We supply camera equipment to people who film indoors, close to actors and guests. They want a palm-sized, first-person-view quadcopter with guarded propellers, flown by its live picture in goggles.

1. Volume: 3,000 a year.
2. Size without battery: at most 150 x 150 mm in plan and 70 mm high, to fit our carry case. Within that, narrower is better, because it flies between chairs and through shelves.
3. Mass without battery: at most 105 g.
4. It runs on packs our customers own: three lithium polymer cells, 11.1 V, 450 to 650 mAh, up to 22 mm wide, 31 mm high, 75 mm long and 50 g, with an XT30 socket. Packs are changed by hand, without tools.
5. Full thrust is at least three times the take-off weight. It hovers for at least 3 minutes on a 650 mAh pack, with a fifth of the charge left.
6. The blades are fenced all round at the sides. A bump into a wall at 1.5 m/s breaks nothing.
7. Propeller vibration must not shake the picture. The camera tilts from 5 to 30 degrees upward and stays where it is set.
8. It takes common spares: motors with four M2 holes on a 9 mm circle, flight and video boards with four holes on a 25.5 mm square, and cameras 14 mm wide with two M2 holes a side, 8 mm apart.
9. An operator can change a propeller with one hexagon key.
10. Use is in dry air, indoors and out, up to 40 C.
11. Cost: at most 140 euros built, without battery, and at most 30,000 euros of tooling.
12. The maker is a plastics and light-metal shop with an electronics line. It does not work carbon fibre, and its moulds may have two slides at most.

# The design

**What has to fit in 150 mm**

The plan size and the fence settle the propeller first. Around each blade tip I need about 1 mm of gap and a rounded inlet lip, together 5.4 mm of radius. Four rings that touch then span about four ring radii. A 3 inch propeller needs 4 x 43.5 = 174 mm and is out. A 2.5 inch one comes to 149 mm: it fits, but uses the whole allowance on a craft that should be narrow. A 2 inch one is narrower still, but ideal hover power rises as the disc shrinks, by 10% against a 56 mm disc. I take 56 mm, or 2.2 inch. The motors stand at 33.2 mm each way from the centre, 94 mm on the diagonal, and the guard is 133 mm square.

For power I choose bought motors with an 11 x 4 stator, rated at 1.4 N and 8 A each. Four give 5.6 N. With 92 g of craft and a 50 g pack, take-off weight is 1.39 N, so the ratio is 4.0.

**Propellers below, camera above**

Motors usually stand on top of their arms. Here that puts the blades 10 to 14 mm above the plate, just where a deck for the camera and video transmitter wants to sit. The deck would have to climb on longer legs, which shake. I hang the motors under the plate instead. The blades then run between 8 and 12 mm above the floor, the lens sits above them at about 25 mm, and the flight board uses the space between guard and plate. The price is that the arms lie in the incoming air.

The pack could go on top or underneath. On top it would load the soft-mounted camera deck with 50 g, so it goes underneath, along the centre line, with its top 4 mm below the blades. A hook-and-loop strap through two slots holds it and opens by hand. Four skids flank the pack for 4 mm and serve as feet when it is out. With a pack fitted, the craft lands on the pack. A dented cell can catch fire, so clip-on legs reaching below the pack must take the landings; they come off for the case.

**A stiff plate and a springy fence**

One nylon moulding for arms and guard together would save a piece. But aluminium is about 70 times stiffer than damp nylon, so a nylon arm as stiff as a 2 mm aluminium one needs 2 x 70^(1/3) = 8 mm of thickness. Solid arms that thick sink and cool slowly in a mould. I split the jobs: a metal plate holds the motors, a plastic guard takes the bumps.

Carbon laminate would be lighter for the plate, but the shop does not work it. I use 7075-T6 aluminium, 2 mm thick. Each arm is about 4.6 mm wide at its narrowest, 14 mm from the motor's centre. Full thrust gives 1.4 x 14 / (4.6 x 2²/6) = 6 MPa, so flight hardly loads it; the margin is for crashes. A 2.6 mm brace on each side ties front and rear motor pads. The plate is drilled and routed from sheet, then tumbled and anodised. A blanking die would only eat into the tooling money.

The guard is one piece of PA6: four rings, outer webs between them, a floor, posts and the battery bay. At 3,000 a year, some 12 a working day, hours of printing for each would tie up a row of machines, so it is moulded. Walls are 1.6 mm, the lips flare upward and every standing wall has draft, so the tool is two halves without slides. The model has no spokes across the rings, since they add mass and stand in the air; the bump, checked below, calls for a few after all.

The propellers are moulded in PA6 too, one tool for each hand. Nylon fills a thinner blade than polycarbonate. The trailing edge is never under 0.55 mm.

**Keeping the shake out of the picture**

Canopy, camera, transmitter and antenna form one mass on four silicone bobbins, 4 mm across and 6 mm high. I estimate that it rings at 90 Hz sideways and 190 Hz upright, against about 330 Hz for the rotors in hover. Upright, that passes 1/((330/190)² - 1) = 0.5 of the shake; sideways, under a tenth. The canopy's legs stop 1 mm above the plate. They surround the rear bobbins and wall in the front ones for a little over half their round, so a crash meets solid stops.

The canopy is moulded in TPU, which takes knocks. Two cheeks hold the camera by its four side screws. The lower pair is the pivot, and the upper pair runs in curved slots that allow 0 to 35 degrees. The screws squeeze the cheeks on to the camera, and friction holds the tilt. Each cheek needs a slide in the tool, which uses up the two allowed.

The flight board floats separately on four grommets, for its gyro's sake. A 6 mm brass spacer in each takes the screw's pull, so the rubber is squeezed by only a tenth, from 6.6 to 6 mm. The board is a 41 mm octagon turned so that its edges face the motors. The motor leads' holes then lie just inside the rings' throats, and a soldering iron reaches them from below.

**Screws that must not be longer**

Motor screws are M2 x 4. Through the 2 mm plate they enter the motor's base by 2 mm, and the coils begin 2.7 mm below its face. A 5 mm screw would touch copper. Propeller screws are M2 x 6: 4 mm of hub, then 2 mm of the 2.6 mm tapped in the bell.

Motors, camera, transmitter, receiver, antenna, plug, strap, rubber mounts, inserts and screws are bought.

**Putting it together from the guard up**

The grip pad and receiver are stuck to the guard and the strap is threaded. The flight board, already wired to receiver and battery plug, goes on its posts with grommets and spacers, and the battery leads are tied to the guard. Then comes the plate, with six screws into the guard's posts. The motors come up from below, are screwed from above, and their leads are soldered. The canopy is built on the bench, set on the plate and screwed from below through the open rings. That is why the propellers go on last.

**Check against the brief**

- Volume: moulds for the plastic pieces, routing for the plate; suited to 3,000 a year.
- Size: met, 133 x 133 x 63 mm with the legs off, which leaves 8 mm a side for bumpers. With the battery plug sticking straight out it is 148 mm long, so once bumpers are on, the plug is folded in for the case.
- Mass: met, 92 g against 105 g, and 100 g with the 8 g I allow below for spokes, bumpers and legs.
- Battery: met for socket and change by hand. The fit is not shown: a 22 mm pack has only about 0.1 mm to spare between the skids, less than a nylon moulding of this width can vary, so they must be set further apart. The plug is a weak spot: I estimate 7 A a motor in a burst of full throttle, about 29 A with the electronics, against 15 A steady and 30 A peak. At the motors' full rating, 4 x 8 = 32 A would pass that peak. Full throttle is for seconds only. So the flight board measures the current and caps the total at 30 A. After 5 seconds above 15 A it must also bring the total down to 15 A, which is still well over the 9 A of hover; this second limit is not in the model yet. Without these limits the plug could overheat; how warm it gets within them is to be tested.
- Thrust: 4.0 times take-off weight on the motors' rating; to be tested in the guard. The 30 A cap leaves the motors 29 of their 32 A. Even if thrust fell in step with the current, 5.6 x 29/32 = 5.1 N would be 3.6 times the weight. That lasts for 5 seconds. The 15 A limit then leaves the motors 14 A, and by the same sum 2.5 N, or 1.8 times the weight, so the manual must warn the pilot of the drop. Whether three times the weight for only 5 seconds is enough is a question to the buyer, still unanswered.
- Hover: 520 mAh at an estimated 9 A gives 3.5 minutes; to be tested.
- Fence: met at the sides, with rings from 7 to 12.6 mm high around blades at 8 to 12 mm. Above and below, the rings are open to fingers, as on most ducted craft for indoor filming. So the manual must keep it an arm's length from people while the blades turn, and forbid catching it by hand.
- Bump: missed on paper, and to be tested. The craft carries 0.5 x 0.142 x 1.5² = 0.16 J. I estimate that 4 to 7 N on a ring closes the 1 mm gap, which absorbs only a few millijoules, so a blade will rub and may break. That is the price of having no spokes. The gap also shrinks at full speed, to an estimated 0.7 mm. Stopping the craft within that would take 2 x 0.16 / 0.0007 = 460 N, too much for a thin nylon ring. So each ring needs a soft bumper outside and a few upper spokes to its motor's mount; how thick and how stiff has to be worked out.
- Picture: shake to be tested. Half of it still passes upright; if that shows in the picture, the bobbins must be softer. Tilt range met, 0 to 35 degrees; its hold to be tested.
- Spares: all the hole patterns are met. Changing a motor means unsoldering three leads. A spare flight board must be set to the same current limits, to protect the plug.
- Propeller change: met, two hexagon socket screws from below.
- Environment: nothing is sealed, so dry air only. The board's temperature at full throttle in 40 C air is to be tested.
- Cost: not costed. Before release, the built craft must be added up against 140 euros, and the four moulds (guard, canopy and two propellers) with any other tooling against 30,000 euros. The slide-free guard tool, the routed plate and the standard bought parts serve it.
- Maker: met, with no carbon fibre and at most two slides in a mould.

**Open points**

Not yet in the model that follows; all hold up its release:
- Battery bay and plug: skids set further apart, and the flight board's limit of 15 A after 5 seconds.
- Spokes, bumpers and legs: 13 g and half a minute of hover are left for all three, but 13 g alone would cost about 0.4 minutes, before the spokes' drag. I hold them to 8 g, which costs about 0.3. The spokes must leave the motors, the canopy's screws and the leads' solder joints within reach from below. Hover and thrust are to be tested with all three fitted, and thrust under the current cap.
- Reach and grip of the legs: a 31 mm pack and its strap hang 28 mm below the skids, so the legs must reach further than that. A clip that neither lets go nor cracks the guard in a skewed landing has to be worked out.

design.py (build123d, millimetres) builds the pieces and their assembly, and ends with product, the parts list, where each made piece names the folder of its shop programs. Its other words: bodies: what moves as one, the first standing still; joins: how the copies of a body hold; joints: a tree, each at 0 in the pose drawn; holds_by: the pair that keeps a setting, or hand, or load; stops: copies that meet at the end of a range; cables: drawn only; order: each copy with the way it comes from, and how far; show: about six seconds of the product at work; in_place: wound, tied or threaded where it sits; yearly: how many are made in a year; spec: the ratings, loads, sizes and flows of such a product.

FILE: design.py
"""Guarded 2.2 inch camera quadcopter: motors hang under the plate, the camera looks toward -y."""
import math

from build123d import *


# Layout
MOTOR_XY = 33.2  # 94 mm motor diagonal
PLATE_Z, PLATE_T = 22, 2
PLATE_TOP = PLATE_Z + PLATE_T
STACK = 25.5  # standard M2 square of flight boards and video transmitters
STACK_R = STACK / math.sqrt(2)
M2, M2_CLEAR, M2_PILOT, M2_PITCH = 2, 2.2, 1.6, 0.4
DRAFT = 1

# Guard
WALL, ROOT_R = 1.6, 0.5
THROAT_R, RIM_R, LIP_R = 29, 33.4, 3.7
RING_Z, RING_TOP = 7, 12.6
RIM_Z = RING_TOP - WALL
WEB_AT, WEB_R, WEB_ARC, BLEND_R = 54.2, 40, 52, 17.5
GAP_FROM, GAP_R = 21.5, 0.6
# battery bay, for packs of 450 to 650 mAh that are up to 22 wide, 31 high and 75 long
BAY_W, BAY_Z = 22, 4  # width between the skids; the pack's seat, 4 below the blades
SKID_T, SKID_FROM, SKID_TO = 1.8, 6.5, 12.3  # four skids flank the pack, and are the feet without it
RAIL_Z, RAIL_FROM, RAIL_ARC = BAY_Z + 0.3, 176, 49  # the rings' walls run down to rests for the pack's ends
WELL_X, WELL_Y, WELL_R = 17, 22, 4  # receiver inside, grip pad below
STRAP_X, STRAP_W, STRAP_T, STRAP_SLOT = 11.5, 10, 0.8, (1.6, 12)
POST_D, POST_Y, POST_GRIP, POST_CORE = 4.4, 24.5, 5, 2.4
BOOT_Y, BOOT_D = -12.9, 2.4  # key hole under the boot button
PAD, PAD_CORNER = (14, 19, 1.5), 3  # grip pad
WELL_Z = BAY_Z + PAD[2]

# Plate
BOLT_R, BOLT_TURN, PAD_R, CLIP_HOLE = 4.5, 5, 2.5, 4  # motor face: 4 x M2 on a 9 mm circle, round a hole for the shaft's clip
BODY_X, BODY_Y, BRACE_IN, BRACE_OUT = 20.3, 27.2, 35, 37.6
# corners of one quarter as (x, y, radius): the edge from the nose to the motor pad, and the side window
ARM_EDGE = [(13.5, BODY_Y, 4), (21.4, 22.2, 2), (26.2, 28, 5), (26.2, 33.7, PAD_R)]
BRACE_ROOT = (BRACE_OUT, 29.6, 5)
SIDE_WINDOW = [(BODY_X, 13.8, 4), (BRACE_IN, 31, 2.6)]
PORT_XY, PORT_D = (13.5, 15.2), 6
VENT, VENT_R = 14, 3

# Grommets of the flight board, as squeezed by a tenth; a spacer in each takes the screw's pull
FLANGE_D, GROMMET_H, WAIST_D, BUSH_D, BUSH_BORE = 5.5, 2.2, 4, 3, 2.1

# Dampers: rubber bobbins, each free in a pocket of a canopy leg; on them the canopy rings at 90 Hz sideways, 190 Hz upright
DAMPER_XY, DAMPER_D, DAMPER_H, DAMPER_STUD, DAMPER_NUT = (12.4, 21.3), 4, 6, 4, 2.5
POCKET_D, LEG_GAP = 5.4, 1  # pocket and plate stop the canopy in a crash
INSERT_D, INSERT_L, BOSS_D = 3, 3, 6.2  # heat-set M2 insert, into which the stud runs without twisting the rubber
INSERT_Z, INSERT_HOLE = PLATE_TOP + DAMPER_H, INSERT_D - 0.3  # the hole is narrower than the knurl

# Flight board, its edges facing the motors
BOARD, BOARD_CORNER, BOARD_R, BOARD_T = 41, 11, 3, 1.6
BOARD_Z = PLATE_Z - GROMMET_H - BOARD_T
SEAT_Z = BOARD_Z - GROMMET_H
PHASE_PITCH, PHASE_Y, PHASE_HOLE = 5.8, 19.1, 0.9  # motor leads are soldered from below, through the ducts
PHASE_SIDES, PHASE_ASIDE = (-1, -1, 1), 1.9  # each lead's hole lies beside its half bridge
PHASE_X = [(n - 1) * PHASE_PITCH + side * PHASE_ASIDE for n, side in enumerate(PHASE_SIDES)]
USB_XY = (PHASE_PITCH / 2, 17.3)  # the socket stands between two of these holes
RADIO_Y, VIDEO_XY, WIRE_PITCH = 7.9, (14.7, 2.9), 1.3  # pads of the receiver and the video harness
VOLTS, AMPS_CAP, THRUST = 11.1, 30, 1.4  # three lithium polymer cells; the board's cap on the total current; full newtons of one motor
BATTERY_PADS, LEAD_HOLE = [(10.2, -16.5), (16.5, -10.2)], 2.1  # plus, minus

# Motor, 11 x 4 stator, from its mounting face down
BASE_T, BELL_D, BELL_FROM, MOTOR_H = 2.2, 14.2, 3, 9.9
COVER_T = 2.6  # tapped depth for the propeller screws, which take 2
SHAFT_D, TUBE_D, STATOR_D, PROP_BOLT_R = 1.5, 4.4, 11, 2.5  # T-mount: 2 x M2, 5 mm apart

# Propeller, from the hub's top down
PROP_R, BLADES = 28, 3
HUB_R, HUB_H = 4.6, 4
EDGE_T = 0.55  # the thinnest trailing edge that fills
CAMBER = 0.05  # rise of the mean line per chord
AEROFOIL = [(0, 0), (0.35, 0.55), (0.7, 1), (0.88, 0.65), (0.96, 0)]  # share of the chord from the trailing edge, and of the swell
# radius, the trailing and the leading edge as (y, z), and the thickness, which swells into the hub
BLADE = [(3, (-2.4, -2.8), (2.9, -1.3), 2.4), (7, (-0.6, -3.5), (7.2, -0.7), 1.5), (12, (0, -3.65), (9.1, -0.4), 1.1),
         (17, (-0.3, -3.65), (8.4, -0.5), 0.9), (22, (-1.2, -3.5), (6, -0.9), 0.75), (28.5, (-2.6, -2.9), (2.8, -1.4), 0.65)]
PROP_TURN = [271, 263, 286, 268]

# Canopy, from the deck's top down
DECK_Z, DECK_T = 36, 2
LEG_H = DECK_Z - PLATE_TOP - LEG_GAP
CHEEK_X, CHEEK_T, CHEEK_ROOT, CHEEK_Y, BRIDGE_Y = 7, 2.5, -24, -28, -29.6
TAIL_Y, TAIL_T, TAIL_H = 25.5, 1.3, 9
FRONT_EDGE = [(17, -13.6), (17, -23), (12.3, CHEEK_Y)]
REAR_EDGE = [(14, TAIL_Y), (17, 21.5), (17, 19.5), (15.3, 17.5)]
DECK = [(0, TAIL_Y), *REAR_EDGE, (15.3, -12), *FRONT_EDGE, (CHEEK_X, CHEEK_Y), (CHEEK_X, BRIDGE_Y), (0, BRIDGE_Y)]
FRONT_LEG = [*FRONT_EDGE, (8, CHEEK_Y), (8, -26.4), (10.2, -26.4), (10.2, -20.4),
             (11.5, -19.1), (15.4, -19.1), (15.4, -13.6)]  # a skirt and a boss for the damper
WINDOW = [(0, TAIL_Y - TAIL_T), (6.8, TAIL_Y - TAIL_T), (9.6, 18.8), (5, 15.8), (0, 15.8)]
REAR_LEG = [*REAR_EDGE, (10.3, 17.5), *WINDOW[2:0:-1], (6.8, TAIL_Y)]
EYE = [(2.8, -21), (9, -15.2), (12.5, -15.2), (13.2, -17), (7, -23)]
NOSE = [(0, -24.1), (1.5, -24.1), (0, -25.5)]
SLOTS, SLOT_PITCH, SLOT_L, SLOT_W = 5, 4, 18.5, 1
CHEEK = [(CHEEK_ROOT, 0), (-45, 0), (-49.3, -6), (-49.3, -18), (-44.5, -22), (-32, -22), (CHEEK_Y, -19), (CHEEK_Y, -LEG_H), (CHEEK_ROOT - 0.3, -LEG_H)]
CHEEK_R, RECESS_D, RECESS = 5, 4, 1
SPACER_D, SPACER_H = 4.2, 2.5
ANTENNA_Y, ANTENNA_Z, ANTENNA_L, SLEEVE_D, SLEEVE_L, WHIP_D = 29.3, 28.5, 34.5, 5.4, 14.5, 3.6
SOCKET_D, SOCKET_BORE, SOCKET_DROP, COAX_HOLE = 8.4, 5.2, 3.5, 3.4  # grips the sleeve, which stands on a shoulder

# Camera, 14 mm wide with two M2 a side, about its lower screw
PIVOT_Y, PIVOT_Z, SCREW_PITCH = -40.3, 21.3, 8
TILT, TILT_MAX = 15, 35
CAMERA_W, CAMERA_BACK, CAMERA_FRONT, LENS_AT, BEZEL_D, LENS_D = 2 * CHEEK_X, 2.2, 4.2, 6.2, 12, 9
CAMERA_SOCKET, CAMERA_SOCKET_Z = (8.5, 2.8, 4), 3.5

# Other bought units
VTX, VTX_T, VTX_CAN = 30, 1, (19, 27, 5)
VTX_Z = DECK_Z - DECK_T - SPACER_H - VTX_T
RECEIVER = (10, 10, 3)
PLUG, PLUG_AT, PLUG_PITCH = (10.2, 10.5, 5.2), (0, 70.5, 15), 5  # XT30
LEAD_D = 2.6
TIE_Y, TIE_W, TIE_T, TIE_HEAD, TIE_SLOT = 31.5, 2.5, 1, (4.5, 4.5, 3.8), (1.2, 3)  # lashes both leads to the guard
BUTTON, PAN, NUT_H = (3.8, 1.2), (3.5, 0.8), 1.6
SCREWS = {"Motor screw": 4, "Propeller screw": 6, "Board screw": 12, "Post screw": 6,
          "Damper screw": 4, "Deck screw": 8, "Camera screw": 4}  # lengths


def four(x, y):
    """Front left, front right, rear right, rear left."""
    return [(-x, -y), (x, -y), (x, y), (-x, y)]


# Places
UP, DOWN = (Align.CENTER, Align.CENTER, Align.MIN), (Align.CENTER, Align.CENTER, Align.MAX)
FLIP = Rot(180, 0, 0)
MOTORS = [Pos(x, y, PLATE_Z) * Rot(0, 0, math.copysign(BOLT_TURN, x * y)) for x, y in four(MOTOR_XY, MOTOR_XY)]
ROTORS = [Pos(x, y, PLATE_Z) * Rot(0, 0, turn) for (x, y), turn in zip(four(MOTOR_XY, MOTOR_XY), PROP_TURN)]
BOARD_POSTS = [(STACK_R, 0), (0, STACK_R), (-STACK_R, 0), (0, -STACK_R)]
PLATE_POSTS = [(0, -POST_Y), (0, POST_Y)]
BOARD_AT = Pos(0, 0, BOARD_Z + BOARD_T) * Rot(0, 0, 45) * FLIP
CAMERA_AT = Pos(0, PIVOT_Y, PIVOT_Z) * Rot(-TILT, 0, 0)
CHEEK_FACE = Plane((CHEEK_X, 0, PIVOT_Z + SCREW_PITCH - DECK_Z), z_dir=Vector(1, 0, 0).rotate(Axis.Y, -DRAFT / 2))


def slope(height):
    return height * math.tan(math.radians(DRAFT))


def both_sides(half):
    """A closed outline from its right half, which starts and ends on x = 0."""
    return [*half, *[(-x, y) for x, y in half[-2:0:-1]]]


def make_guard():
    lip_r, lip_z = THROAT_R + LIP_R, RING_TOP - LIP_R
    with BuildPart() as ring:  # throat and flared inlet lip
        with BuildSketch(Plane.XZ):
            with BuildLine():
                Polyline((THROAT_R, lip_z), (THROAT_R - slope(2), RING_Z), (THROAT_R + WALL - slope(2), RING_Z), (THROAT_R + WALL, lip_z))
                CenterArc((lip_r, lip_z), LIP_R - WALL, 90, 90)
                Polyline((lip_r, RIM_Z), (RIM_R, RIM_Z), (RIM_R, RING_TOP), (lip_r, RING_TOP))
                CenterArc((lip_r, lip_z), LIP_R, 90, 90)
            make_face()
        revolve(axis=Axis.Z)
    with BuildPart() as rail:
        with BuildSketch(Plane.XZ.rotated((0, 0, RAIL_FROM))):
            with Locations((THROAT_R + WALL / 2 - slope(2), (RING_Z + RAIL_Z) / 2)):
                Trapezoid(WALL, RING_Z - RAIL_Z, 90 - DRAFT, rotation=180)
        revolve(axis=Axis.Z, revolution_arc=RAIL_ARC)
    with BuildPart() as web:  # ties two rings at the outside
        with BuildSketch(Plane.XZ.rotated((0, 0, 180 - WEB_ARC / 2))):
            with Locations((WEB_R + WALL / 2, (RING_Z + RIM_Z) / 2)):
                Trapezoid(WALL, RIM_Z - RING_Z, 90 - DRAFT, rotation=180)
        revolve(axis=Axis.Z, revolution_arc=WEB_ARC)
    rings, webs = GridLocations(2 * MOTOR_XY, 2 * MOTOR_XY, 2, 2), PolarLocations(WEB_AT + WEB_R, 4)
    with BuildSketch() as gaps:
        Rectangle(2 * WEB_AT, MOTOR_XY)
        Rectangle(MOTOR_XY, 2 * WEB_AT)
        Rectangle(2 * GAP_FROM, 2 * MOTOR_XY, mode=Mode.SUBTRACT)
        with rings:
            Circle(RIM_R, mode=Mode.SUBTRACT)
        with webs:
            Circle(WEB_R + WALL, mode=Mode.SUBTRACT)
        fillet(gaps.vertices(), GAP_R)
    with BuildPart() as guard:
        with webs:
            add(web)
        with BuildSketch(Plane.XY.offset(RIM_Z)), GridLocations(BAY_W + SKID_T, SKID_FROM + SKID_TO, 2, 2):
            RectangleRounded(SKID_T, SKID_TO - SKID_FROM, GAP_R)
        extrude(amount=-RIM_Z, taper=DRAFT / 2)
        with Locations((0, 0, RING_Z)), rings:
            Cylinder(THROAT_R + WALL - 0.1, RING_TOP, align=UP, mode=Mode.SUBTRACT)
        with BuildSketch(Plane.XY.offset(RIM_Z)) as rim:
            with rings:
                Circle(RIM_R)
            Rectangle(2 * MOTOR_XY, 2 * MOTOR_XY)
            fillet([v for v in rim.vertices() if min(abs(v.X), abs(v.Y)) < 0.01], BLEND_R)
            with rings:
                Circle(lip_r, mode=Mode.SUBTRACT)
            add(gaps, mode=Mode.SUBTRACT)
            with GridLocations(2 * STRAP_X, 0, 2, 1):
                RectangleRounded(*STRAP_SLOT, GAP_R, mode=Mode.SUBTRACT)
            with Locations((0, BOOT_Y)):
                Circle(BOOT_D / 2, mode=Mode.SUBTRACT)
        extrude(amount=WALL)
        with rings:
            add(ring)
        rest = Pos(MOTOR_XY, MOTOR_XY) * rail.part
        for side in (rest, rest.mirror(Plane.YZ)):
            add([side, side.mirror(Plane.XZ)])
        with BuildSketch(Plane.XY.offset(RING_TOP)), Locations((0, TIE_Y)), GridLocations(LEAD_D + TIE_SLOT[0], 0, 2, 1):
            Rectangle(*TIE_SLOT)
        extrude(amount=-LIP_R, mode=Mode.SUBTRACT)
        # the well
        with BuildSketch(Plane.XY.offset(RIM_Z)):
            RectangleRounded(WELL_X, WELL_Y, WELL_R)
        extrude(amount=WELL_Z - RIM_Z, taper=DRAFT)
        with BuildSketch(Plane.XY.offset(RING_TOP)):
            RectangleRounded(WELL_X - 2 * WALL, WELL_Y - 2 * WALL, WELL_R - WALL)
        extrude(amount=WELL_Z - RIM_Z, taper=DRAFT, mode=Mode.SUBTRACT)
        fillet([e for e in guard.edges() if abs(e.center().X) < WELL_X / 2 + 0.1 and abs(e.center().Y) < WELL_Y / 2 + 0.1
                and e.bounding_box().size.Z < 0.01], ROOT_R)
        # four posts carry the board's grommets and spacers, two taller ones reach the plate
        for places, top in ((BOARD_POSTS, SEAT_Z), (PLATE_POSTS, PLATE_Z)):
            with Locations((0, 0, RIM_Z)), Locations(*places):
                Cone(POST_D / 2 + slope(top - RIM_Z), POST_D / 2, top - RIM_Z, align=UP)
                with Locations((0, 0, top - RIM_Z - POST_GRIP)):
                    Cone(M2_PILOT / 2, M2_PILOT / 2 + slope(POST_GRIP) / 2, POST_GRIP, align=UP, mode=Mode.SUBTRACT)
        roots = guard.edges().filter_by(GeomType.CIRCLE).filter_by_position(Axis.Z, RING_TOP, RING_TOP)
        fillet([e for e in roots if POST_D / 2 < e.radius < POST_D and e.is_closed], ROOT_R)
        with Locations((0, 0, RIM_Z)), Locations(*PLATE_POSTS):
            Cone(POST_CORE / 2, POST_CORE / 2 - slope(5), PLATE_Z - POST_GRIP - RIM_Z, align=UP, mode=Mode.SUBTRACT)
    return guard.part


def make_plate():
    pad = Pos(MOTOR_XY, MOTOR_XY) * Rot(0, 0, BOLT_TURN)
    tips = [(pad * tip).position for tip in PolarLocations(BOLT_R + PAD_R * math.sqrt(2), 2, 90, -180)]
    edge = [*ARM_EDGE, *[(tip.X, tip.Y, PAD_R) for tip in tips], BRACE_ROOT]
    with BuildPart() as plate:
        with BuildSketch():
            with BuildLine():
                for start, corners, end in (((0, BODY_Y), edge, (BRACE_OUT, 0)), ((BODY_X, 0), SIDE_WINDOW, (BRACE_IN, 0))):
                    FilletPolyline(start, *[c[:2] for c in corners], end, radius=[c[2] for c in corners])
                Line((BRACE_IN, 0), (BRACE_OUT, 0))
                Polyline((BODY_X, 0), (0, 0), (0, BODY_Y))
            make_face()
            mirror(about=Plane.YZ)
            mirror(about=Plane.XZ)
            RectangleRounded(VENT, VENT, VENT_R, rotation=45, mode=Mode.SUBTRACT)
        extrude(amount=PLATE_T, dir=(0, 0, 1))
        for diameter, places in plate_holes().items():
            with Locations(*places):
                Hole(diameter / 2)
    return plate.part


def plate_holes():
    bolts = [(p * q).position for p in MOTORS for q in PolarLocations(BOLT_R, 4)]
    return {M2_CLEAR: [(p.X, p.Y) for p in bolts] + BOARD_POSTS + PLATE_POSTS + four(*DAMPER_XY),
            CLIP_HOLE: four(MOTOR_XY, MOTOR_XY), PORT_D: four(*PORT_XY)}


def mean_line(row, hand, share):
    """A point of one blade section's mean line, from 0 at the trailing edge to 1 at the nose."""
    a, b = [Vector(hand * y, z) for y, z in row[1:3]]
    return a + (b - a) * share + (0, 4 * share * (1 - share) * CAMBER * (b - a).length)


def make_propeller(hand):
    """hand 1 turns counter-clockwise seen from above, -1 clockwise; both blow downward."""
    with BuildPart() as blade:
        for row in BLADE:
            across = (mean_line(row, hand, 1) - mean_line(row, hand, 0)).normalized().rotate(Axis.Z, 90)
            edge = max(EDGE_T, row[3] / 2)
            upper, lower = [[mean_line(row, hand, share) + across * side * (edge + swell * (row[3] - edge)) for share, swell in AEROFOIL]
                            for side in (0.5, -0.5)]
            with BuildSketch(Plane.YZ.offset(row[0])):
                with BuildLine():
                    Spline(*upper, mean_line(row, hand, 1), *lower[::-1])
                    Line(lower[0], upper[0])
                make_face()
        loft()
        Cylinder(PROP_R, 4 * HUB_H, mode=Mode.INTERSECT)
    with BuildPart() as propeller:
        Cone(HUB_R + slope(HUB_H), HUB_R, HUB_H, align=DOWN)
        with PolarLocations(0, BLADES):
            add(blade)
        CounterSinkHole(SHAFT_D / 2, SHAFT_D / 2 + 0.25)  # centres on the shaft; the two screws hold and drive
        with GridLocations(0, 2 * PROP_BOLT_R, 1, 2):
            Hole(M2_CLEAR / 2)
    return propeller.part

def make_canopy():
    pivot = (PIVOT_Y, PIVOT_Z - DECK_Z)
    underside, outside = Plane.XY.offset(-DECK_T), Plane.YZ.offset(CHEEK_X + CHEEK_T)
    with BuildPart() as canopy:
        with BuildSketch():
            Polygon(*DECK[::-1], align=None)
        extrude(amount=-DECK_T)
        # legs and tail with draft
        with BuildSketch(underside):
            Polygon(*FRONT_LEG[::-1], align=None)
            Polygon(*REAR_LEG[::-1], align=None)
        extrude(amount=DECK_T - LEG_H, taper=DRAFT)
        with BuildPart():  # cheek, its inner face drafted
            with BuildSketch(outside) as cheek:
                Polygon(*CHEEK, align=None)
                fillet([v for v in cheek.vertices() if v.X < CHEEK_Y and v.Y < 0], CHEEK_R)
            extrude(amount=-2 * CHEEK_T)
            split(bisect_by=CHEEK_FACE)
        # the camera's pivot and tilt slot, each with a recess for the screw's head
        for width, depth in ((M2_CLEAR, 2 * CHEEK_T), (RECESS_D, RECESS)):
            with BuildSketch(outside):
                SlotArc(Edge.make_circle(SCREW_PITCH, start_angle=90 - TILT_MAX, end_angle=90).moved(Location(pivot)), width)
                with Locations(pivot):
                    Circle(width / 2)
            extrude(amount=-depth, mode=Mode.SUBTRACT)
        with BuildSketch():
            Polygon(*EYE, align=None)
        extrude(amount=-DECK_T, dir=(0, 0, 1), mode=Mode.SUBTRACT)
        # a pocket for each damper and a hole for its insert; the front one has a boss, cut back to the window's edge
        dampers = four(*DAMPER_XY)[1:3]
        with BuildSketch(underside):
            with Locations(dampers[0]):
                Circle(BOSS_D / 2)
            Polygon(*EYE, align=None, mode=Mode.SUBTRACT)
        extrude(amount=INSERT_Z - DECK_Z + DECK_T, taper=DRAFT)
        with BuildSketch(Plane.XY.offset(-LEG_H)), Locations(*dampers):
            Circle(POCKET_D / 2)
        extrude(amount=DAMPER_H - LEG_GAP, taper=DRAFT / 2, mode=Mode.SUBTRACT)
        with Locations((0, 0, INSERT_Z - DECK_Z)), Locations(*dampers):
            Cylinder(INSERT_HOLE / 2, DAMPER_STUD + 0.7, align=UP, mode=Mode.SUBTRACT)
        mirror(about=Plane.YZ)
        with BuildSketch(underside), Locations((0, TAIL_Y - TAIL_T / 2)):
            Rectangle(2 * WINDOW[2][0], TAIL_T)
        extrude(amount=DECK_T - TAIL_H, taper=DRAFT)
        with BuildPart():  # antenna socket
            with BuildSketch(), Locations((0, ANTENNA_Y)):
                Circle(SOCKET_D / 2)
                Rectangle(SOCKET_D, ANTENNA_Y - TAIL_Y + TAIL_T / 2, align=(Align.CENTER, Align.MAX))
            extrude(amount=-TAIL_H, taper=DRAFT)
            with Locations((0, ANTENNA_Y)):
                Cone(SOCKET_BORE / 2, SOCKET_BORE / 2 + slope(TAIL_H) / 2, DECK_Z - ANTENNA_Z, align=DOWN, mode=Mode.SUBTRACT)
                Hole(COAX_HOLE / 2)
            with BuildSketch(Plane.YZ), Locations((TAIL_Y, 0)):
                Polygon((0, 0), (SOCKET_DROP, -SOCKET_DROP), (2 * SOCKET_D, -SOCKET_DROP), (2 * SOCKET_D, 0), align=None)
            extrude(amount=SOCKET_D, both=True, mode=Mode.SUBTRACT)
        with BuildSketch():
            Polygon(*both_sides(WINDOW)[::-1], align=None)
            Polygon(*both_sides(NOSE)[::-1], align=None)
            with GridLocations(0, SLOT_PITCH, 1, SLOTS):
                SlotOverall(SLOT_L, SLOT_W)
            with Locations((0, CHEEK_Y)):
                SlotOverall(2 * CHEEK_X - 0.4, SLOT_W)
        extrude(amount=-DECK_T, mode=Mode.SUBTRACT)
        with GridLocations(STACK, STACK, 2, 2):  # seats of the video transmitter
            Cylinder(SPACER_D / 2, DECK_T + SPACER_H, align=DOWN)
            Hole(M2_CLEAR / 2, DECK_T + SPACER_H)
    return canopy.part


def make_board():
    with BuildPart() as board:
        with BuildSketch() as outline:
            Rectangle(BOARD, BOARD)
            chamfer(outline.vertices(), BOARD_CORNER)
            fillet(outline.vertices(), BOARD_R)
            with GridLocations(STACK, STACK, 2, 2):
                Circle(WAIST_D / 2, mode=Mode.SUBTRACT)
            with Locations(*BATTERY_PADS):
                Circle(LEAD_HOLE / 2, mode=Mode.SUBTRACT)
            with Locations(*[Rot(0, 0, -90 * k) * Pos(x, -PHASE_Y) for k in range(4) for x in PHASE_X]):
                Circle(PHASE_HOLE / 2, mode=Mode.SUBTRACT)
        extrude(amount=BOARD_T)
    return board.part


def make_pad():
    with BuildPart() as pad:
        with BuildSketch():
            RectangleRounded(*PAD[:2], PAD_CORNER)
        extrude(amount=PAD[2])
    return pad.part

# Bought parts

def make_motor_base():
    with BuildPart() as base:
        Cylinder(BOLT_R - 1, BASE_T, align=DOWN)
        with BuildSketch():
            with PolarLocations(0, 2, angular_range=180):
                SlotCenterToCenter(2 * BOLT_R, 2 * M2)
        extrude(amount=-BASE_T)
        Cylinder(TUBE_D / 2, MOTOR_H - COVER_T - 0.05, align=DOWN)
        Hole(SHAFT_D / 2 + 0.03)
        with PolarLocations(BOLT_R, 4):
            Hole(M2 / 2)
    return base.part


def make_motor_windings():
    with BuildPart() as windings:
        with Locations((0, 0, -BASE_T - 0.5)):
            Cylinder(TUBE_D / 2 + 1, 4.2, align=DOWN)
            with PolarLocations(STATOR_D / 2 - 1.3, 9):
                Cylinder(1.3, 4.2, align=DOWN)
        Hole(TUBE_D / 2)
    return windings.part


def make_motor_bell():
    with BuildPart() as bell:
        with Locations((0, 0, -MOTOR_H)):
            Cylinder(BELL_D / 2, MOTOR_H - BELL_FROM, align=UP)
            chamfer(bell.edges().filter_by(GeomType.CIRCLE), 0.25)
            with GridLocations(0, 2 * PROP_BOLT_R, 1, 2):
                Cylinder(M2 / 2, COVER_T, align=UP, mode=Mode.SUBTRACT)
        with Locations((0, 0, COVER_T - MOTOR_H)):
            Cylinder(BELL_D / 2 - 0.6, MOTOR_H, align=UP, mode=Mode.SUBTRACT)
            with PolarLocations(BELL_D / 2 - 0.9, 12):  # magnets
                Box(0.8, 2.5, MOTOR_H - COVER_T - BELL_FROM - 0.3, align=UP)
        with Locations((0, 0, 1.1)):
            Cylinder(SHAFT_D / 2, 1.1 + MOTOR_H + HUB_H - 0.2, align=DOWN)
        with Locations((0, 0, 0.05)):  # clip
            Cylinder(1.5, 0.4, align=UP)
    return bell.part


def make_camera():
    front = Plane((0, 0, SCREW_PITCH / 2), x_dir=(1, 0, 0), z_dir=(0, -1, 0))
    with BuildPart() as camera:
        with BuildSketch(front.offset(-CAMERA_BACK)):
            RectangleRounded(CAMERA_W, CAMERA_W, 1)
        extrude(amount=CAMERA_BACK + CAMERA_FRONT - 1.5)
        with BuildSketch(front.offset(CAMERA_FRONT - 1.5)):
            RectangleRounded(CAMERA_W, CAMERA_W, 1)
        with BuildSketch(front.offset(CAMERA_FRONT)):
            RectangleRounded(CAMERA_W, CAMERA_W, 3.5)
        loft()
        with BuildSketch(front.offset(CAMERA_FRONT)):
            Circle(CAMERA_W / 2 - 0.1)
        with BuildSketch(front.offset(LENS_AT)):
            Circle(BEZEL_D / 2)
        loft()
        with Locations(front.offset(LENS_AT)):
            Hole(LENS_D / 2, 2)
        with Locations(front.offset(1.3)), GridLocations(CAMERA_W - 3.6, CAMERA_W - 1, 2, 2):  # corner pockets
            Cylinder(1.2, 4, align=UP, mode=Mode.SUBTRACT)
        for side in (-1, 1):
            with Locations(Plane((side * CHEEK_X, 0, SCREW_PITCH / 2), x_dir=(0, 0, 1), z_dir=(side, 0, 0))), GridLocations(SCREW_PITCH, 0, 2, 1):
                Hole(M2 / 2, 3.3)
    return camera.part


def make_lens():
    with BuildPart() as lens:
        with BuildSketch(Plane.XY):
            with BuildLine():
                Polyline((0, 0), (0, 2), (LENS_D / 2, 2), (LENS_D / 2, 0.6), (4.1, 0.6), (4.1, 0.1), (3.5, 0.1), (2.9, 0.8))
                RadiusArc((2.9, 0.8), (0, 0), 5.6)
            make_face()
        revolve(axis=Axis.Y)
    return lens.part


def make_sensor_board():
    with BuildPart() as board:
        Box(CAMERA_W - 2, 1, CAMERA_W - 1, align=(Align.CENTER, Align.MIN, Align.CENTER))
        with Locations((0, 1, CAMERA_SOCKET_Z)):
            Box(*CAMERA_SOCKET, align=(Align.CENTER, Align.MIN, Align.CENTER))
    return board.part


def make_transmitter():
    with BuildPart() as transmitter:
        with BuildSketch():
            RectangleRounded(VTX, VTX, 2)
            with GridLocations(STACK, STACK, 2, 2):
                Circle(M2_CLEAR / 2, mode=Mode.SUBTRACT)
        extrude(amount=VTX_T)
        with Locations((0, 0, VTX_T / 2)):
            Box(*VTX_CAN)
    return transmitter.part


def make_antenna():
    with BuildPart() as antenna:
        with BuildSketch(Plane.XZ) as section:
            Polygon((0, 0), (SLEEVE_D / 2, 0), (SLEEVE_D / 2, SLEEVE_L), (WHIP_D / 2, SLEEVE_L + 2.5), (WHIP_D / 2, ANTENNA_L), (0, ANTENNA_L), align=None)
            fillet([v for v in section.vertices() if 0 < v.Y < ANTENNA_L], 3)
        revolve(axis=Axis.Z)
        with Locations((0, 0, ANTENNA_L)):
            Hole(WHIP_D / 2 - 0.5, 3)
    return antenna.part


def make_plug():
    mouth = Plane((0, PLUG[1], 0), x_dir=(1, 0, 0), z_dir=(0, 1, 0))
    with BuildPart() as plug:
        with BuildSketch(mouth) as section:
            Rectangle(PLUG[0], PLUG[2])
            fillet(section.vertices(), 0.6)
        extrude(amount=-PLUG[1])
        with BuildSketch(mouth):
            RectangleRounded(PLUG[0] - 1.2, PLUG[2] - 1.2, 0.6)
            with GridLocations(PLUG_PITCH, 0, 2, 1):
                Circle(1, mode=Mode.SUBTRACT)
        extrude(amount=-6, mode=Mode.SUBTRACT)
    return plug.part


def make_receiver():
    with BuildPart() as receiver:
        Box(*RECEIVER, align=UP)
    return receiver.part


def make_strap():
    low, high = BAY_Z, RING_TOP
    with BuildPart() as strap:
        with BuildSketch(Plane.XZ):
            with Locations((0, (low + high) / 2)):
                RectangleRounded(2 * STRAP_X + STRAP_T, high - low + 2 * STRAP_T, STRAP_T + 0.3)
                RectangleRounded(2 * STRAP_X - STRAP_T, high - low, 0.3, mode=Mode.SUBTRACT)
        extrude(amount=STRAP_W / 2, both=True)
    return strap.part


def make_grommet():
    with BuildPart() as grommet:
        Cylinder(WAIST_D / 2, BOARD_T, align=UP)
        with Locations((0, 0, -GROMMET_H), (0, 0, BOARD_T)):
            Cylinder(FLANGE_D / 2, GROMMET_H, align=UP)
        Hole(BUSH_D / 2)
    return grommet.part


def make_spacer():
    with BuildPart() as spacer:
        Cylinder(BUSH_D / 2, PLATE_Z - SEAT_Z, align=UP)
        Hole(BUSH_BORE / 2)
    return spacer.part


def make_damper():
    with BuildPart() as damper:
        Cylinder(DAMPER_D / 2, DAMPER_H, align=UP)
        Cylinder(M2 / 2, DAMPER_H + DAMPER_STUD, align=UP)
        Cylinder(M2 / 2, DAMPER_NUT, align=UP, mode=Mode.SUBTRACT)
    return damper.part


def make_insert():
    with BuildPart() as insert:
        Cylinder(INSERT_D / 2, INSERT_L, align=DOWN)
        Hole(M2 / 2)
    return insert.part


def make_tie():
    """Through the guard's two slots and over both leads, which lie one on the other."""
    low, high = RIM_Z - 0.2, RING_TOP + 2 * LEAD_D
    with BuildPart() as tie:
        with BuildSketch(Plane.XZ), Locations((0, (low + high) / 2)):
            RectangleRounded(LEAD_D + 2 * TIE_T, high - low + 2 * TIE_T, TIE_T)
            Rectangle(LEAD_D, high - low, mode=Mode.SUBTRACT)
        extrude(amount=TIE_W / 2, both=True)
        with Locations((0, 0, high)):
            Box(*TIE_HEAD, align=UP)
    return tie.part


def make_screw(name, head):
    """M2, with a button head and hexagon socket, or a low pan head and cross recess."""
    with BuildPart() as screw:
        Cylinder(head[0] / 2, head[1], align=UP)
        fillet(screw.edges().sort_by(Axis.Z)[-1], 0.8 * head[1] if head == BUTTON else 0.4)
        with BuildSketch(Plane.XY.offset(head[1])):
            if head == BUTTON:
                RegularPolygon(0.75, 6, major_radius=False)
            else:
                Rectangle(2, 0.5)
                Rectangle(0.5, 2)
        extrude(amount=-0.7 * head[1], mode=Mode.SUBTRACT)
        Cylinder(M2 / 2, SCREWS[name], align=DOWN)
    return screw.part


def make_nut():
    with BuildPart() as nut:
        with BuildSketch():
            RegularPolygon(2, 6, major_radius=False, rotation=30)
            Circle(M2 / 2, mode=Mode.SUBTRACT)
        extrude(amount=NUT_H)
    return nut.part


if __name__ == "__main__":
    base, windings, bell = make_motor_base(), make_motor_windings(), make_motor_bell()
    propeller_ccw, propeller_cw = make_propeller(1), make_propeller(-1)
    grommet, board_spacer, damper, insert, nut = make_grommet(), make_spacer(), make_damper(), make_insert(), make_nut()
    screw = {name: make_screw(name, PAN if name in ("Deck screw", "Camera screw") else BUTTON) for name in SCREWS}
    head_x = CHEEK_X + CHEEK_T - RECESS
    assembly = Compound(children=[
        Location() * make_guard(),  # Guard-1
        Pos(0, 0, BAY_Z) * make_pad(),  # Grip pad-1
        Location() * make_strap(),  # Battery strap-1
        Pos(0, 0, WELL_Z + WALL) * make_receiver(),  # Receiver-1
        BOARD_AT * make_board(),  # Flight board-1
        *[Pos(x, y, BOARD_Z) * grommet for x, y in BOARD_POSTS],  # Grommet
        *[Pos(x, y, SEAT_Z) * board_spacer for x, y in BOARD_POSTS],  # Board spacer
        Pos(PLUG_AT) * make_plug(),  # Battery plug-1
        Pos(0, TIE_Y, 0) * make_tie(),  # Cable tie-1
        Pos(0, 0, PLATE_Z) * make_plate(),  # Main plate-1
        *[Pos(x, y, PLATE_TOP) * screw["Board screw"] for x, y in BOARD_POSTS],  # Board screw
        *[Pos(x, y, PLATE_TOP) * screw["Post screw"] for x, y in PLATE_POSTS],  # Post screw
        *[place * base for place in MOTORS],  # Motor base
        *[place * windings for place in MOTORS],  # Motor windings
        *[place * bell for place in ROTORS],  # Motor bell
        *[place * Pos(0, 0, PLATE_T) * bolt * screw["Motor screw"] for place in MOTORS for bolt in PolarLocations(BOLT_R, 4)],  # Motor screw
        *[place * Pos(0, 0, -MOTOR_H) * propeller_ccw for place in ROTORS[0::2]],  # Propeller CCW
        *[place * Pos(0, 0, -MOTOR_H) * propeller_cw for place in ROTORS[1::2]],  # Propeller CW
        *[place * Pos(0, y, -MOTOR_H - HUB_H) * FLIP * screw["Propeller screw"] for place in ROTORS for y in (-PROP_BOLT_R, PROP_BOLT_R)],  # Propeller screw
        *[Pos(x, y, PLATE_TOP) * damper for x, y in four(*DAMPER_XY)],  # Damper
        *[Pos(x, y, PLATE_Z) * FLIP * screw["Damper screw"] for x, y in four(*DAMPER_XY)],  # Damper screw
        Pos(0, 0, DECK_Z) * make_canopy(),  # Canopy-1
        *[Pos(x, y, INSERT_Z) * FLIP * insert for x, y in four(*DAMPER_XY)],  # Insert
        Pos(0, 0, VTX_Z) * make_transmitter(),  # Video transmitter-1
        *[Pos(x, y, DECK_Z) * screw["Deck screw"] for x, y in four(STACK / 2, STACK / 2)],  # Deck screw
        *[Pos(x, y, VTX_Z - NUT_H) * nut for x, y in four(STACK / 2, STACK / 2)],  # Nut
        Pos(0, ANTENNA_Y, ANTENNA_Z) * make_antenna(),  # Antenna-1
        CAMERA_AT * make_camera(),  # Camera-1
        CAMERA_AT * Pos(0, -LENS_AT, SCREW_PITCH / 2) * make_lens(),  # Lens-1
        CAMERA_AT * Pos(0, CAMERA_BACK, SCREW_PITCH / 2) * make_sensor_board(),  # Sensor board-1
        *[CAMERA_AT * Pos(side * head_x, 0, z) * Rot(0, 90 * side, 0) * screw["Camera screw"] for side in (-1, 1) for z in (0, SCREW_PITCH)],  # Camera screw
    ])


def copies(name, count):
    return [f"{name}-{k + 1}" for k in range(count)]


def thread(start, end, male=False, pitch=M2_PITCH):
    return {"male": male, "d": M2, "pitch": pitch, "from": list(start), "to": list(end)}


def bought_screw(name, kind, finish="blackened steel"):
    pitch = -M2_PITCH if "thread-forming" in kind else M2_PITCH
    return {name: {"bought": f"{kind} M2x{SCREWS[name]}", "material": "bolt steel 23MnB4", "finish": finish,
                   "threads": [thread((0, 0, 0), (0, 0, -SCREWS[name]), True, pitch)]}}


def on_board(x, y, z):
    return list((BOARD_AT * Pos(x, y, z)).position)


def motor_lead(k, phase):
    """From under the motor's base along the arm, round the board's edge and up into its plated hole."""
    arm, pad_x = Rot(0, 0, 45 + 90 * k), PHASE_X[phase + 1]
    at = lambda across, out, z: list((arm * Pos(across, out, z)).position)
    inward = at(0, -1, 0)
    return {"d": 1, "finish": "black rubber", "through": [
        ["frame", at(1.05 * phase, MOTOR_XY * math.sqrt(2) - BOLT_R + 0.9, PLATE_Z - 1.2), inward],
        ["frame", at(1.05 * phase, 27, PLATE_Z - 1.2), at(0, -1, -0.2)],
        ["frame", at(0.8 * pad_x, BOARD / 2 + 1.5, BOARD_Z + 0.4), at(0, -0.6, -1)],
        ["frame", at(pad_x, BOARD / 2, BOARD_Z - 1.8), inward], ["frame", at(pad_x, PHASE_Y, BOARD_Z), ABOVE]]}


def battery_lead(pad, side, finish):
    """Soldered through the board; the pair straddles the rear post and is lashed to the guard behind it."""
    beside, tied_z = side * ((POST_D + LEAD_D) / 2 + 0.7), RING_TOP + LEAD_D + side * LEAD_D / 2
    return {"d": LEAD_D, "finish": finish, "through": [
        ["frame", on_board(*pad, BOARD_T), [0, 0.5, -1]], ["frame", [beside, POST_Y, RING_TOP + 2], [0, 1, 0]],
        *[["frame", [0, TIE_Y + edge * TIE_W / 2, tied_z], [0, 1, 0]] for edge in (-1, 1)],
        ["frame", [side * PLUG_PITCH / 2, *PLUG_AT[1:]], [0, 1, 0]]]}


def receiver_lead(pin):
    """From the receiver's rear edge in a slack loop over the strap to its pad under the board."""
    return {"d": 0.7, "finish": "black rubber", "through": [
        ["frame", [WIRE_PITCH * pin, RECEIVER[1] / 2, RECEIVER_MID], [0, 1, 0]],
        ["frame", [WIRE_PITCH * pin, RECEIVER[1] / 2 + 2.5, RING_TOP], ABOVE],
        ["frame", [WIRE_PITCH * pin - 7, 2, RING_TOP + 2], [0, -1, 0]],
        ["frame", on_board(WIRE_PITCH * pin, RADIO_Y, BOARD_T), ABOVE]]}


def video_lead(pin):
    """From its pad under the board, up through a port of the plate, to the transmitter's socket."""
    return {"d": 0.7, "finish": "black rubber", "through": [
        ["frame", on_board(VIDEO_XY[0], -VIDEO_XY[1] + WIRE_PITCH * pin, BOARD_T), [0.5, 0.5, -1]],
        ["frame", on_board(BOARD / 2, -VIDEO_XY[1] + 0.75 * pin, BOARD_T + 0.8), [1, 1, 0]],
        ["frame", on_board(BOARD / 2 + 1, -2.4 + 0.75 * pin, 0), ABOVE],
        ["frame", [PORT_XY[0] + 0.75 * pin, PORT_XY[1], PLATE_TOP], [0, -0.5, 1]],
        ["frame", [STACK / 2 + 0.75 * pin, 8, PLATE_TOP + 2.5], [0, -1, 0]],
        ["frame", [STACK / 2 + pin, 3, VTX_Z], ABOVE]]}


ABOVE, BELOW, FOUR_PINS = [0, 0, 1], [0, 0, -1], (-1.5, -0.5, 0.5, 1.5)
RECEIVER_MID, AERIAL_R, AERIAL_Z = WELL_Z + WALL + RECEIVER[2] / 2, THROAT_R + WALL + 0.5, RING_Z + 1.5
# the receiver's coax passes down through the guard; its bare 31 mm are bonded to a ring's outside, clear of pack and board
RECEIVER_AERIAL = {"d": 0.8, "finish": "black rubber", "through": [
    ["frame", [2, -RECEIVER[1] / 2, RECEIVER_MID], [0, -1, 0.5]], ["frame", [WELL_X / 2, -8, RING_TOP + 0.6], [1, 0, 0]],
    ["frame", [STACK_R, -4, RING_TOP + 0.6], [1, 0.6, 0]], ["frame", [GAP_FROM + 1.5, -0.5, RIM_Z + WALL / 2], [0.5, 0, -1]],
    *[["frame", [MOTOR_XY + AERIAL_R * math.sin(a), AERIAL_R * math.cos(a) - MOTOR_XY, AERIAL_Z], [math.cos(a), -math.sin(a), 0]]
      for a in map(math.radians, (-10, 15, 38))]]}
CAMERA_CABLE = {"d": 1.8, "finish": "black rubber", "through": [
    ["camera", list((CAMERA_AT * Pos(0, CAMERA_BACK + CAMERA_SOCKET[1] + 1, SCREW_PITCH / 2 + CAMERA_SOCKET_Z)).position), [0, 1, -0.25]],
    ["frame", [6, -21, VTX_Z], [0, 1, 0]], ["frame", [0, -VTX_CAN[1] / 2, VTX_Z - 1], [0, 1, 0]]]}

ANTENNA_CABLE = {"d": 0.8, "finish": "black rubber", "through": [
    ["frame", [0, ANTENNA_Y, ANTENNA_Z], BELOW], ["frame", [3.5, POST_Y + 1.5, PLATE_TOP + 1], [0.6, -1, 0]],
    ["frame", [4, VTX_CAN[1] / 2, VTX_Z - 1], [0, -1, 0]]]}
# a motor takes about 2 A in hover, and 7 A at 40,000 rpm in a burst of full throttle
MOTOR, CAMERA = "brushless motor 1104, 6000 rpm/V, 11.1 V 8 A", "FPV camera, 14 mm wide, with brass M2 inserts"
ROTOR_NAMES = ["front left rotor", "front right rotor", "rear right rotor", "rear left rotor"]
PROPELLERS = ["Propeller CCW-1", "Propeller CW-1", "Propeller CCW-2", "Propeller CW-2"]

product = {
    "name": "Guarded 2.2 inch FPV quadcopter",
    "yearly": 3000,
    "pieces": {
        "Guard": {"folder": "guard", "material": "PA6", "finish": "#141418 plastic"},
        "Main plate": {"folder": "plate", "material": "aluminium 7075-T6", "finish": "black anodised"},
        "Canopy": {"folder": "canopy", "material": "TPU", "finish": "#1c1b1f plastic"},
        # nylon fills a thinner blade than polycarbonate; 17 MPa in the blade at 40,000 rpm
        "Propeller CCW": {"folder": "propeller_ccw", "material": "PA6", "finish": "#2c2d30 plastic"},
        "Propeller CW": {"folder": "propeller_cw", "material": "PA6", "finish": "#2c2d30 plastic"},
        "Flight board": {"folder": "board", "material": "FR4", "finish": "black plastic"},
        "Grip pad": {"folder": "pad", "material": "rubber", "finish": "black rubber"},
        "Motor base": {"bought": MOTOR, "material": "aluminium 6061-T6", "finish": "dark grey paint", "grams": 0.8,
                       "threads": [thread(p.position, p.position - (0, 0, BASE_T)) for p in PolarLocations(BOLT_R, 4)]},
        "Motor windings": {"bought": MOTOR, "material": "copper", "finish": "copper", "grams": 2.2},
        "Motor bell": {"bought": MOTOR, "material": "steel C45", "finish": "blackened steel", "grams": 2.3,
                       "threads": [thread((0, y, -MOTOR_H), (0, y, COVER_T - MOTOR_H)) for y in (-PROP_BOLT_R, PROP_BOLT_R)]},
        "Camera": {"bought": CAMERA, "material": "PC", "finish": "#44464b plastic", "grams": 2,
                   "threads": [thread((s * CHEEK_X, 0, z), (s * (CHEEK_X - 3.3), 0, z)) for s in (-1, 1) for z in (0, SCREW_PITCH)]},
        "Lens": {"bought": CAMERA, "material": "glass", "finish": "#10131a plastic", "grams": 0.6},
        "Sensor board": {"bought": CAMERA, "material": "FR4", "finish": "#4b4e38 plastic", "grams": 0.5},
        "Video transmitter": {"bought": "5.8 GHz video transmitter, 3.7 to 13.2 V, fed with 5 V, 25.5 mm holes", "material": "FR4", "finish": "dark grey paint", "grams": 5},
        "Antenna": {"bought": "5.8 GHz sleeved dipole antenna with coaxial lead", "material": "PVC", "finish": "black plastic", "grams": 1},
        "Receiver": {"bought": "2.4 GHz radio receiver module, 5 V, with wire aerial on a coaxial lead", "material": "FR4", "finish": "black plastic", "grams": 0.5},
        # hangs on the two battery leads; hover takes 9 A, a burst of full throttle 29 A
        "Battery plug": {"bought": "XT30 plug for the 11.1 V battery, 15 A, 30 A peak", "material": "PA6", "finish": "black plastic", "grams": 1},
        "Cable tie": {"bought": "cable tie, 2.5 mm wide", "material": "PA6", "finish": "black plastic"},
        "Battery strap": {"bought": "hook-and-loop battery strap, 10 x 150 mm", "material": "fabric", "finish": "black rubber", "grams": 1},
        "Grommet": {"bought": "silicone grommet, 3 mm bore, 6.6 mm high, for a 4 mm hole", "material": "silicone", "finish": "black rubber"},
        "Damper": {"bought": "silicone bobbin mount 4 x 6 mm, 40 Shore A, with bonded M2 steel stud and nut", "material": "silicone", "finish": "black rubber", "grams": 0.3,
                   "threads": [thread((0, 0, 0), (0, 0, DAMPER_NUT)), thread((0, 0, DAMPER_H), (0, 0, DAMPER_H + DAMPER_STUD), True)]},
        "Insert": {"bought": f"INSERT M2x{INSERT_L}"},
        "Board spacer": {"bought": "plain spacer for M2, 3 x 6 mm", "material": "brass C360", "finish": "nickel"},
        "Nut": {"bought": "ISO4032 M2"},
        **bought_screw("Motor screw", "button head socket screw with nylon lock patch", "nickel"),
        **bought_screw("Propeller screw", "button head socket screw with nylon lock patch"),
        **bought_screw("Board screw", "thread-forming button head screw"),
        **bought_screw("Post screw", "thread-forming button head screw"),
        **bought_screw("Damper screw", "button head socket screw"),  # runs free, since only the rubber holds the damper's nut
        **bought_screw("Deck screw", "low pan head screw with nylon lock patch"),
        **bought_screw("Camera screw", "low pan head screw with nylon lock patch"),
    },
    # board and canopy float on their grommets and dampers, but count with the frame
    "bodies": {"frame": [], "camera": ["Camera-1", "Lens-1", "Sensor board-1", *copies("Camera screw", 4)],
               **{name: [f"Motor bell-{k + 1}", PROPELLERS[k], *copies("Propeller screw", 8)[2 * k:2 * k + 2]] for k, name in enumerate(ROTOR_NAMES)}},
    # the pad's own adhesive, double-sided tape under the receiver
    "joins": [["Grip pad-1", "Guard-1", "glue"], ["Receiver-1", "Guard-1", "glue"], ["Antenna-1", "Canopy-1", "press"], ["Cable tie-1", "Guard-1", "tie"],
              *[[name, "Canopy-1", "press"] for name in copies("Insert", 4)]],
    "joints": [
        *[{"name": name, "type": "hinge", "on": "frame", "moves": name, "at": list(place.position), "axis": [0, 0, (-1) ** k]}
          for k, (name, place) in enumerate(zip(ROTOR_NAMES, ROTORS))],
        # 0 to 35 degrees upward; its four screws clamp the cheeks to the camera
        {"name": "tilt", "type": "hinge", "on": "frame", "moves": "camera", "at": [0, PIVOT_Y, PIVOT_Z], "axis": [-1, 0, 0],
         "range": [-TILT, TILT_MAX - TILT], "holds_by": ["Camera-1", "Canopy-1"]}],
    "stops": [{"joint": "tilt", "at": at, "between": ["Camera screw-2", "Canopy-1"]} for at in (-TILT, TILT_MAX - TILT)],
    "cables": [
        battery_lead(BATTERY_PADS[0], -1, "#e0202a plastic"), battery_lead(BATTERY_PADS[1], 1, "black rubber"),
        *[motor_lead(k, phase) for k in range(4) for phase in (-1, 0, 1)],
        *map(receiver_lead, FOUR_PINS), *map(video_lead, FOUR_PINS), CAMERA_CABLE, ANTENNA_CABLE, RECEIVER_AERIAL],

    "order": [
        {"put": ["Guard-1"]},
        {"put": ["Grip pad-1"], "from": BELOW, "travel": 10},
        {"put": ["Receiver-1"], "from": ABOVE, "travel": 20},
        {"put": ["Battery strap-1"], "in_place": "threaded"},
        # receiver and plug are soldered to the board on the bench and hang on their leads until placed
        {"group": "board", "steps": [
            {"put": ["Flight board-1"]},
            {"put": copies("Grommet", 4), "from": ABOVE, "travel": 10},
            {"put": copies("Board spacer", 4), "from": ABOVE, "travel": 10}]},
        {"put": ["@board"], "from": ABOVE, "travel": 20},
        {"put": ["Battery plug-1"], "from": [0, 1, 0], "travel": 20},
        {"put": ["Cable tie-1"], "in_place": "tied"},
        {"put": ["Main plate-1"], "from": ABOVE, "travel": 25},
        {"put": copies("Board screw", 4) + copies("Post screw", 2), "from": ABOVE, "travel": 20},
        *[{"put": [f"Motor {part}-{k}" for part in ("base", "windings", "bell")], "from": BELOW, "travel": 20} for k in (1, 2, 3, 4)],
        {"put": copies("Motor screw", 16), "from": ABOVE, "travel": 10},
        {"group": "canopy", "steps": [
            {"put": ["Canopy-1"]},
            {"put": copies("Insert", 4), "from": BELOW, "travel": 15},
            {"put": copies("Damper", 4), "from": BELOW, "travel": 15},
            {"put": ["Video transmitter-1"], "from": BELOW, "travel": 25},
            {"put": copies("Deck screw", 4), "from": ABOVE, "travel": 12},
            {"put": copies("Nut", 4), "from": BELOW, "travel": 20},
            {"put": ["Antenna-1"], "from": ABOVE, "travel": 15},
            {"put": ["Camera-1", "Lens-1", "Sensor board-1"], "from": [0, -1, 0], "travel": 25},
            {"put": ["Camera screw-1", "Camera screw-2"], "from": [-1, 0, 0], "travel": 15},
            {"put": ["Camera screw-3", "Camera screw-4"], "from": [1, 0, 0], "travel": 15}]},
        {"put": ["@canopy"], "from": ABOVE, "travel": 25},
        {"put": copies("Damper screw", 4), "from": BELOW, "travel": 30},
        {"put": PROPELLERS, "from": BELOW, "travel": 12},
        {"put": copies("Propeller screw", 8), "from": BELOW, "travel": 12}],
    "show": [{"move": {"tilt": TILT_MAX - TILT}, "seconds": 1}, {"move": {"tilt": 0}, "seconds": 1},
             {"move": {name: 2160 for name in ROTOR_NAMES}, "seconds": 4, "steady": True}],
    "spec": {"size": [2 * (MOTOR_XY + RIM_R), None, ANTENNA_Z + ANTENNA_L], "grams": 92, "volts": VOLTS, "watts": round(AMPS_CAP * VOLTS),
             "mates": [["Main plate-1", "PCD 9"], ["Flight board-1", "holes 25.5"], ["Canopy-1", "holes 25.5"]],
             "loads": [{"on": name, "newtons": THRUST, "way": ABOVE} for name in copies("Motor base", 4)]},
}
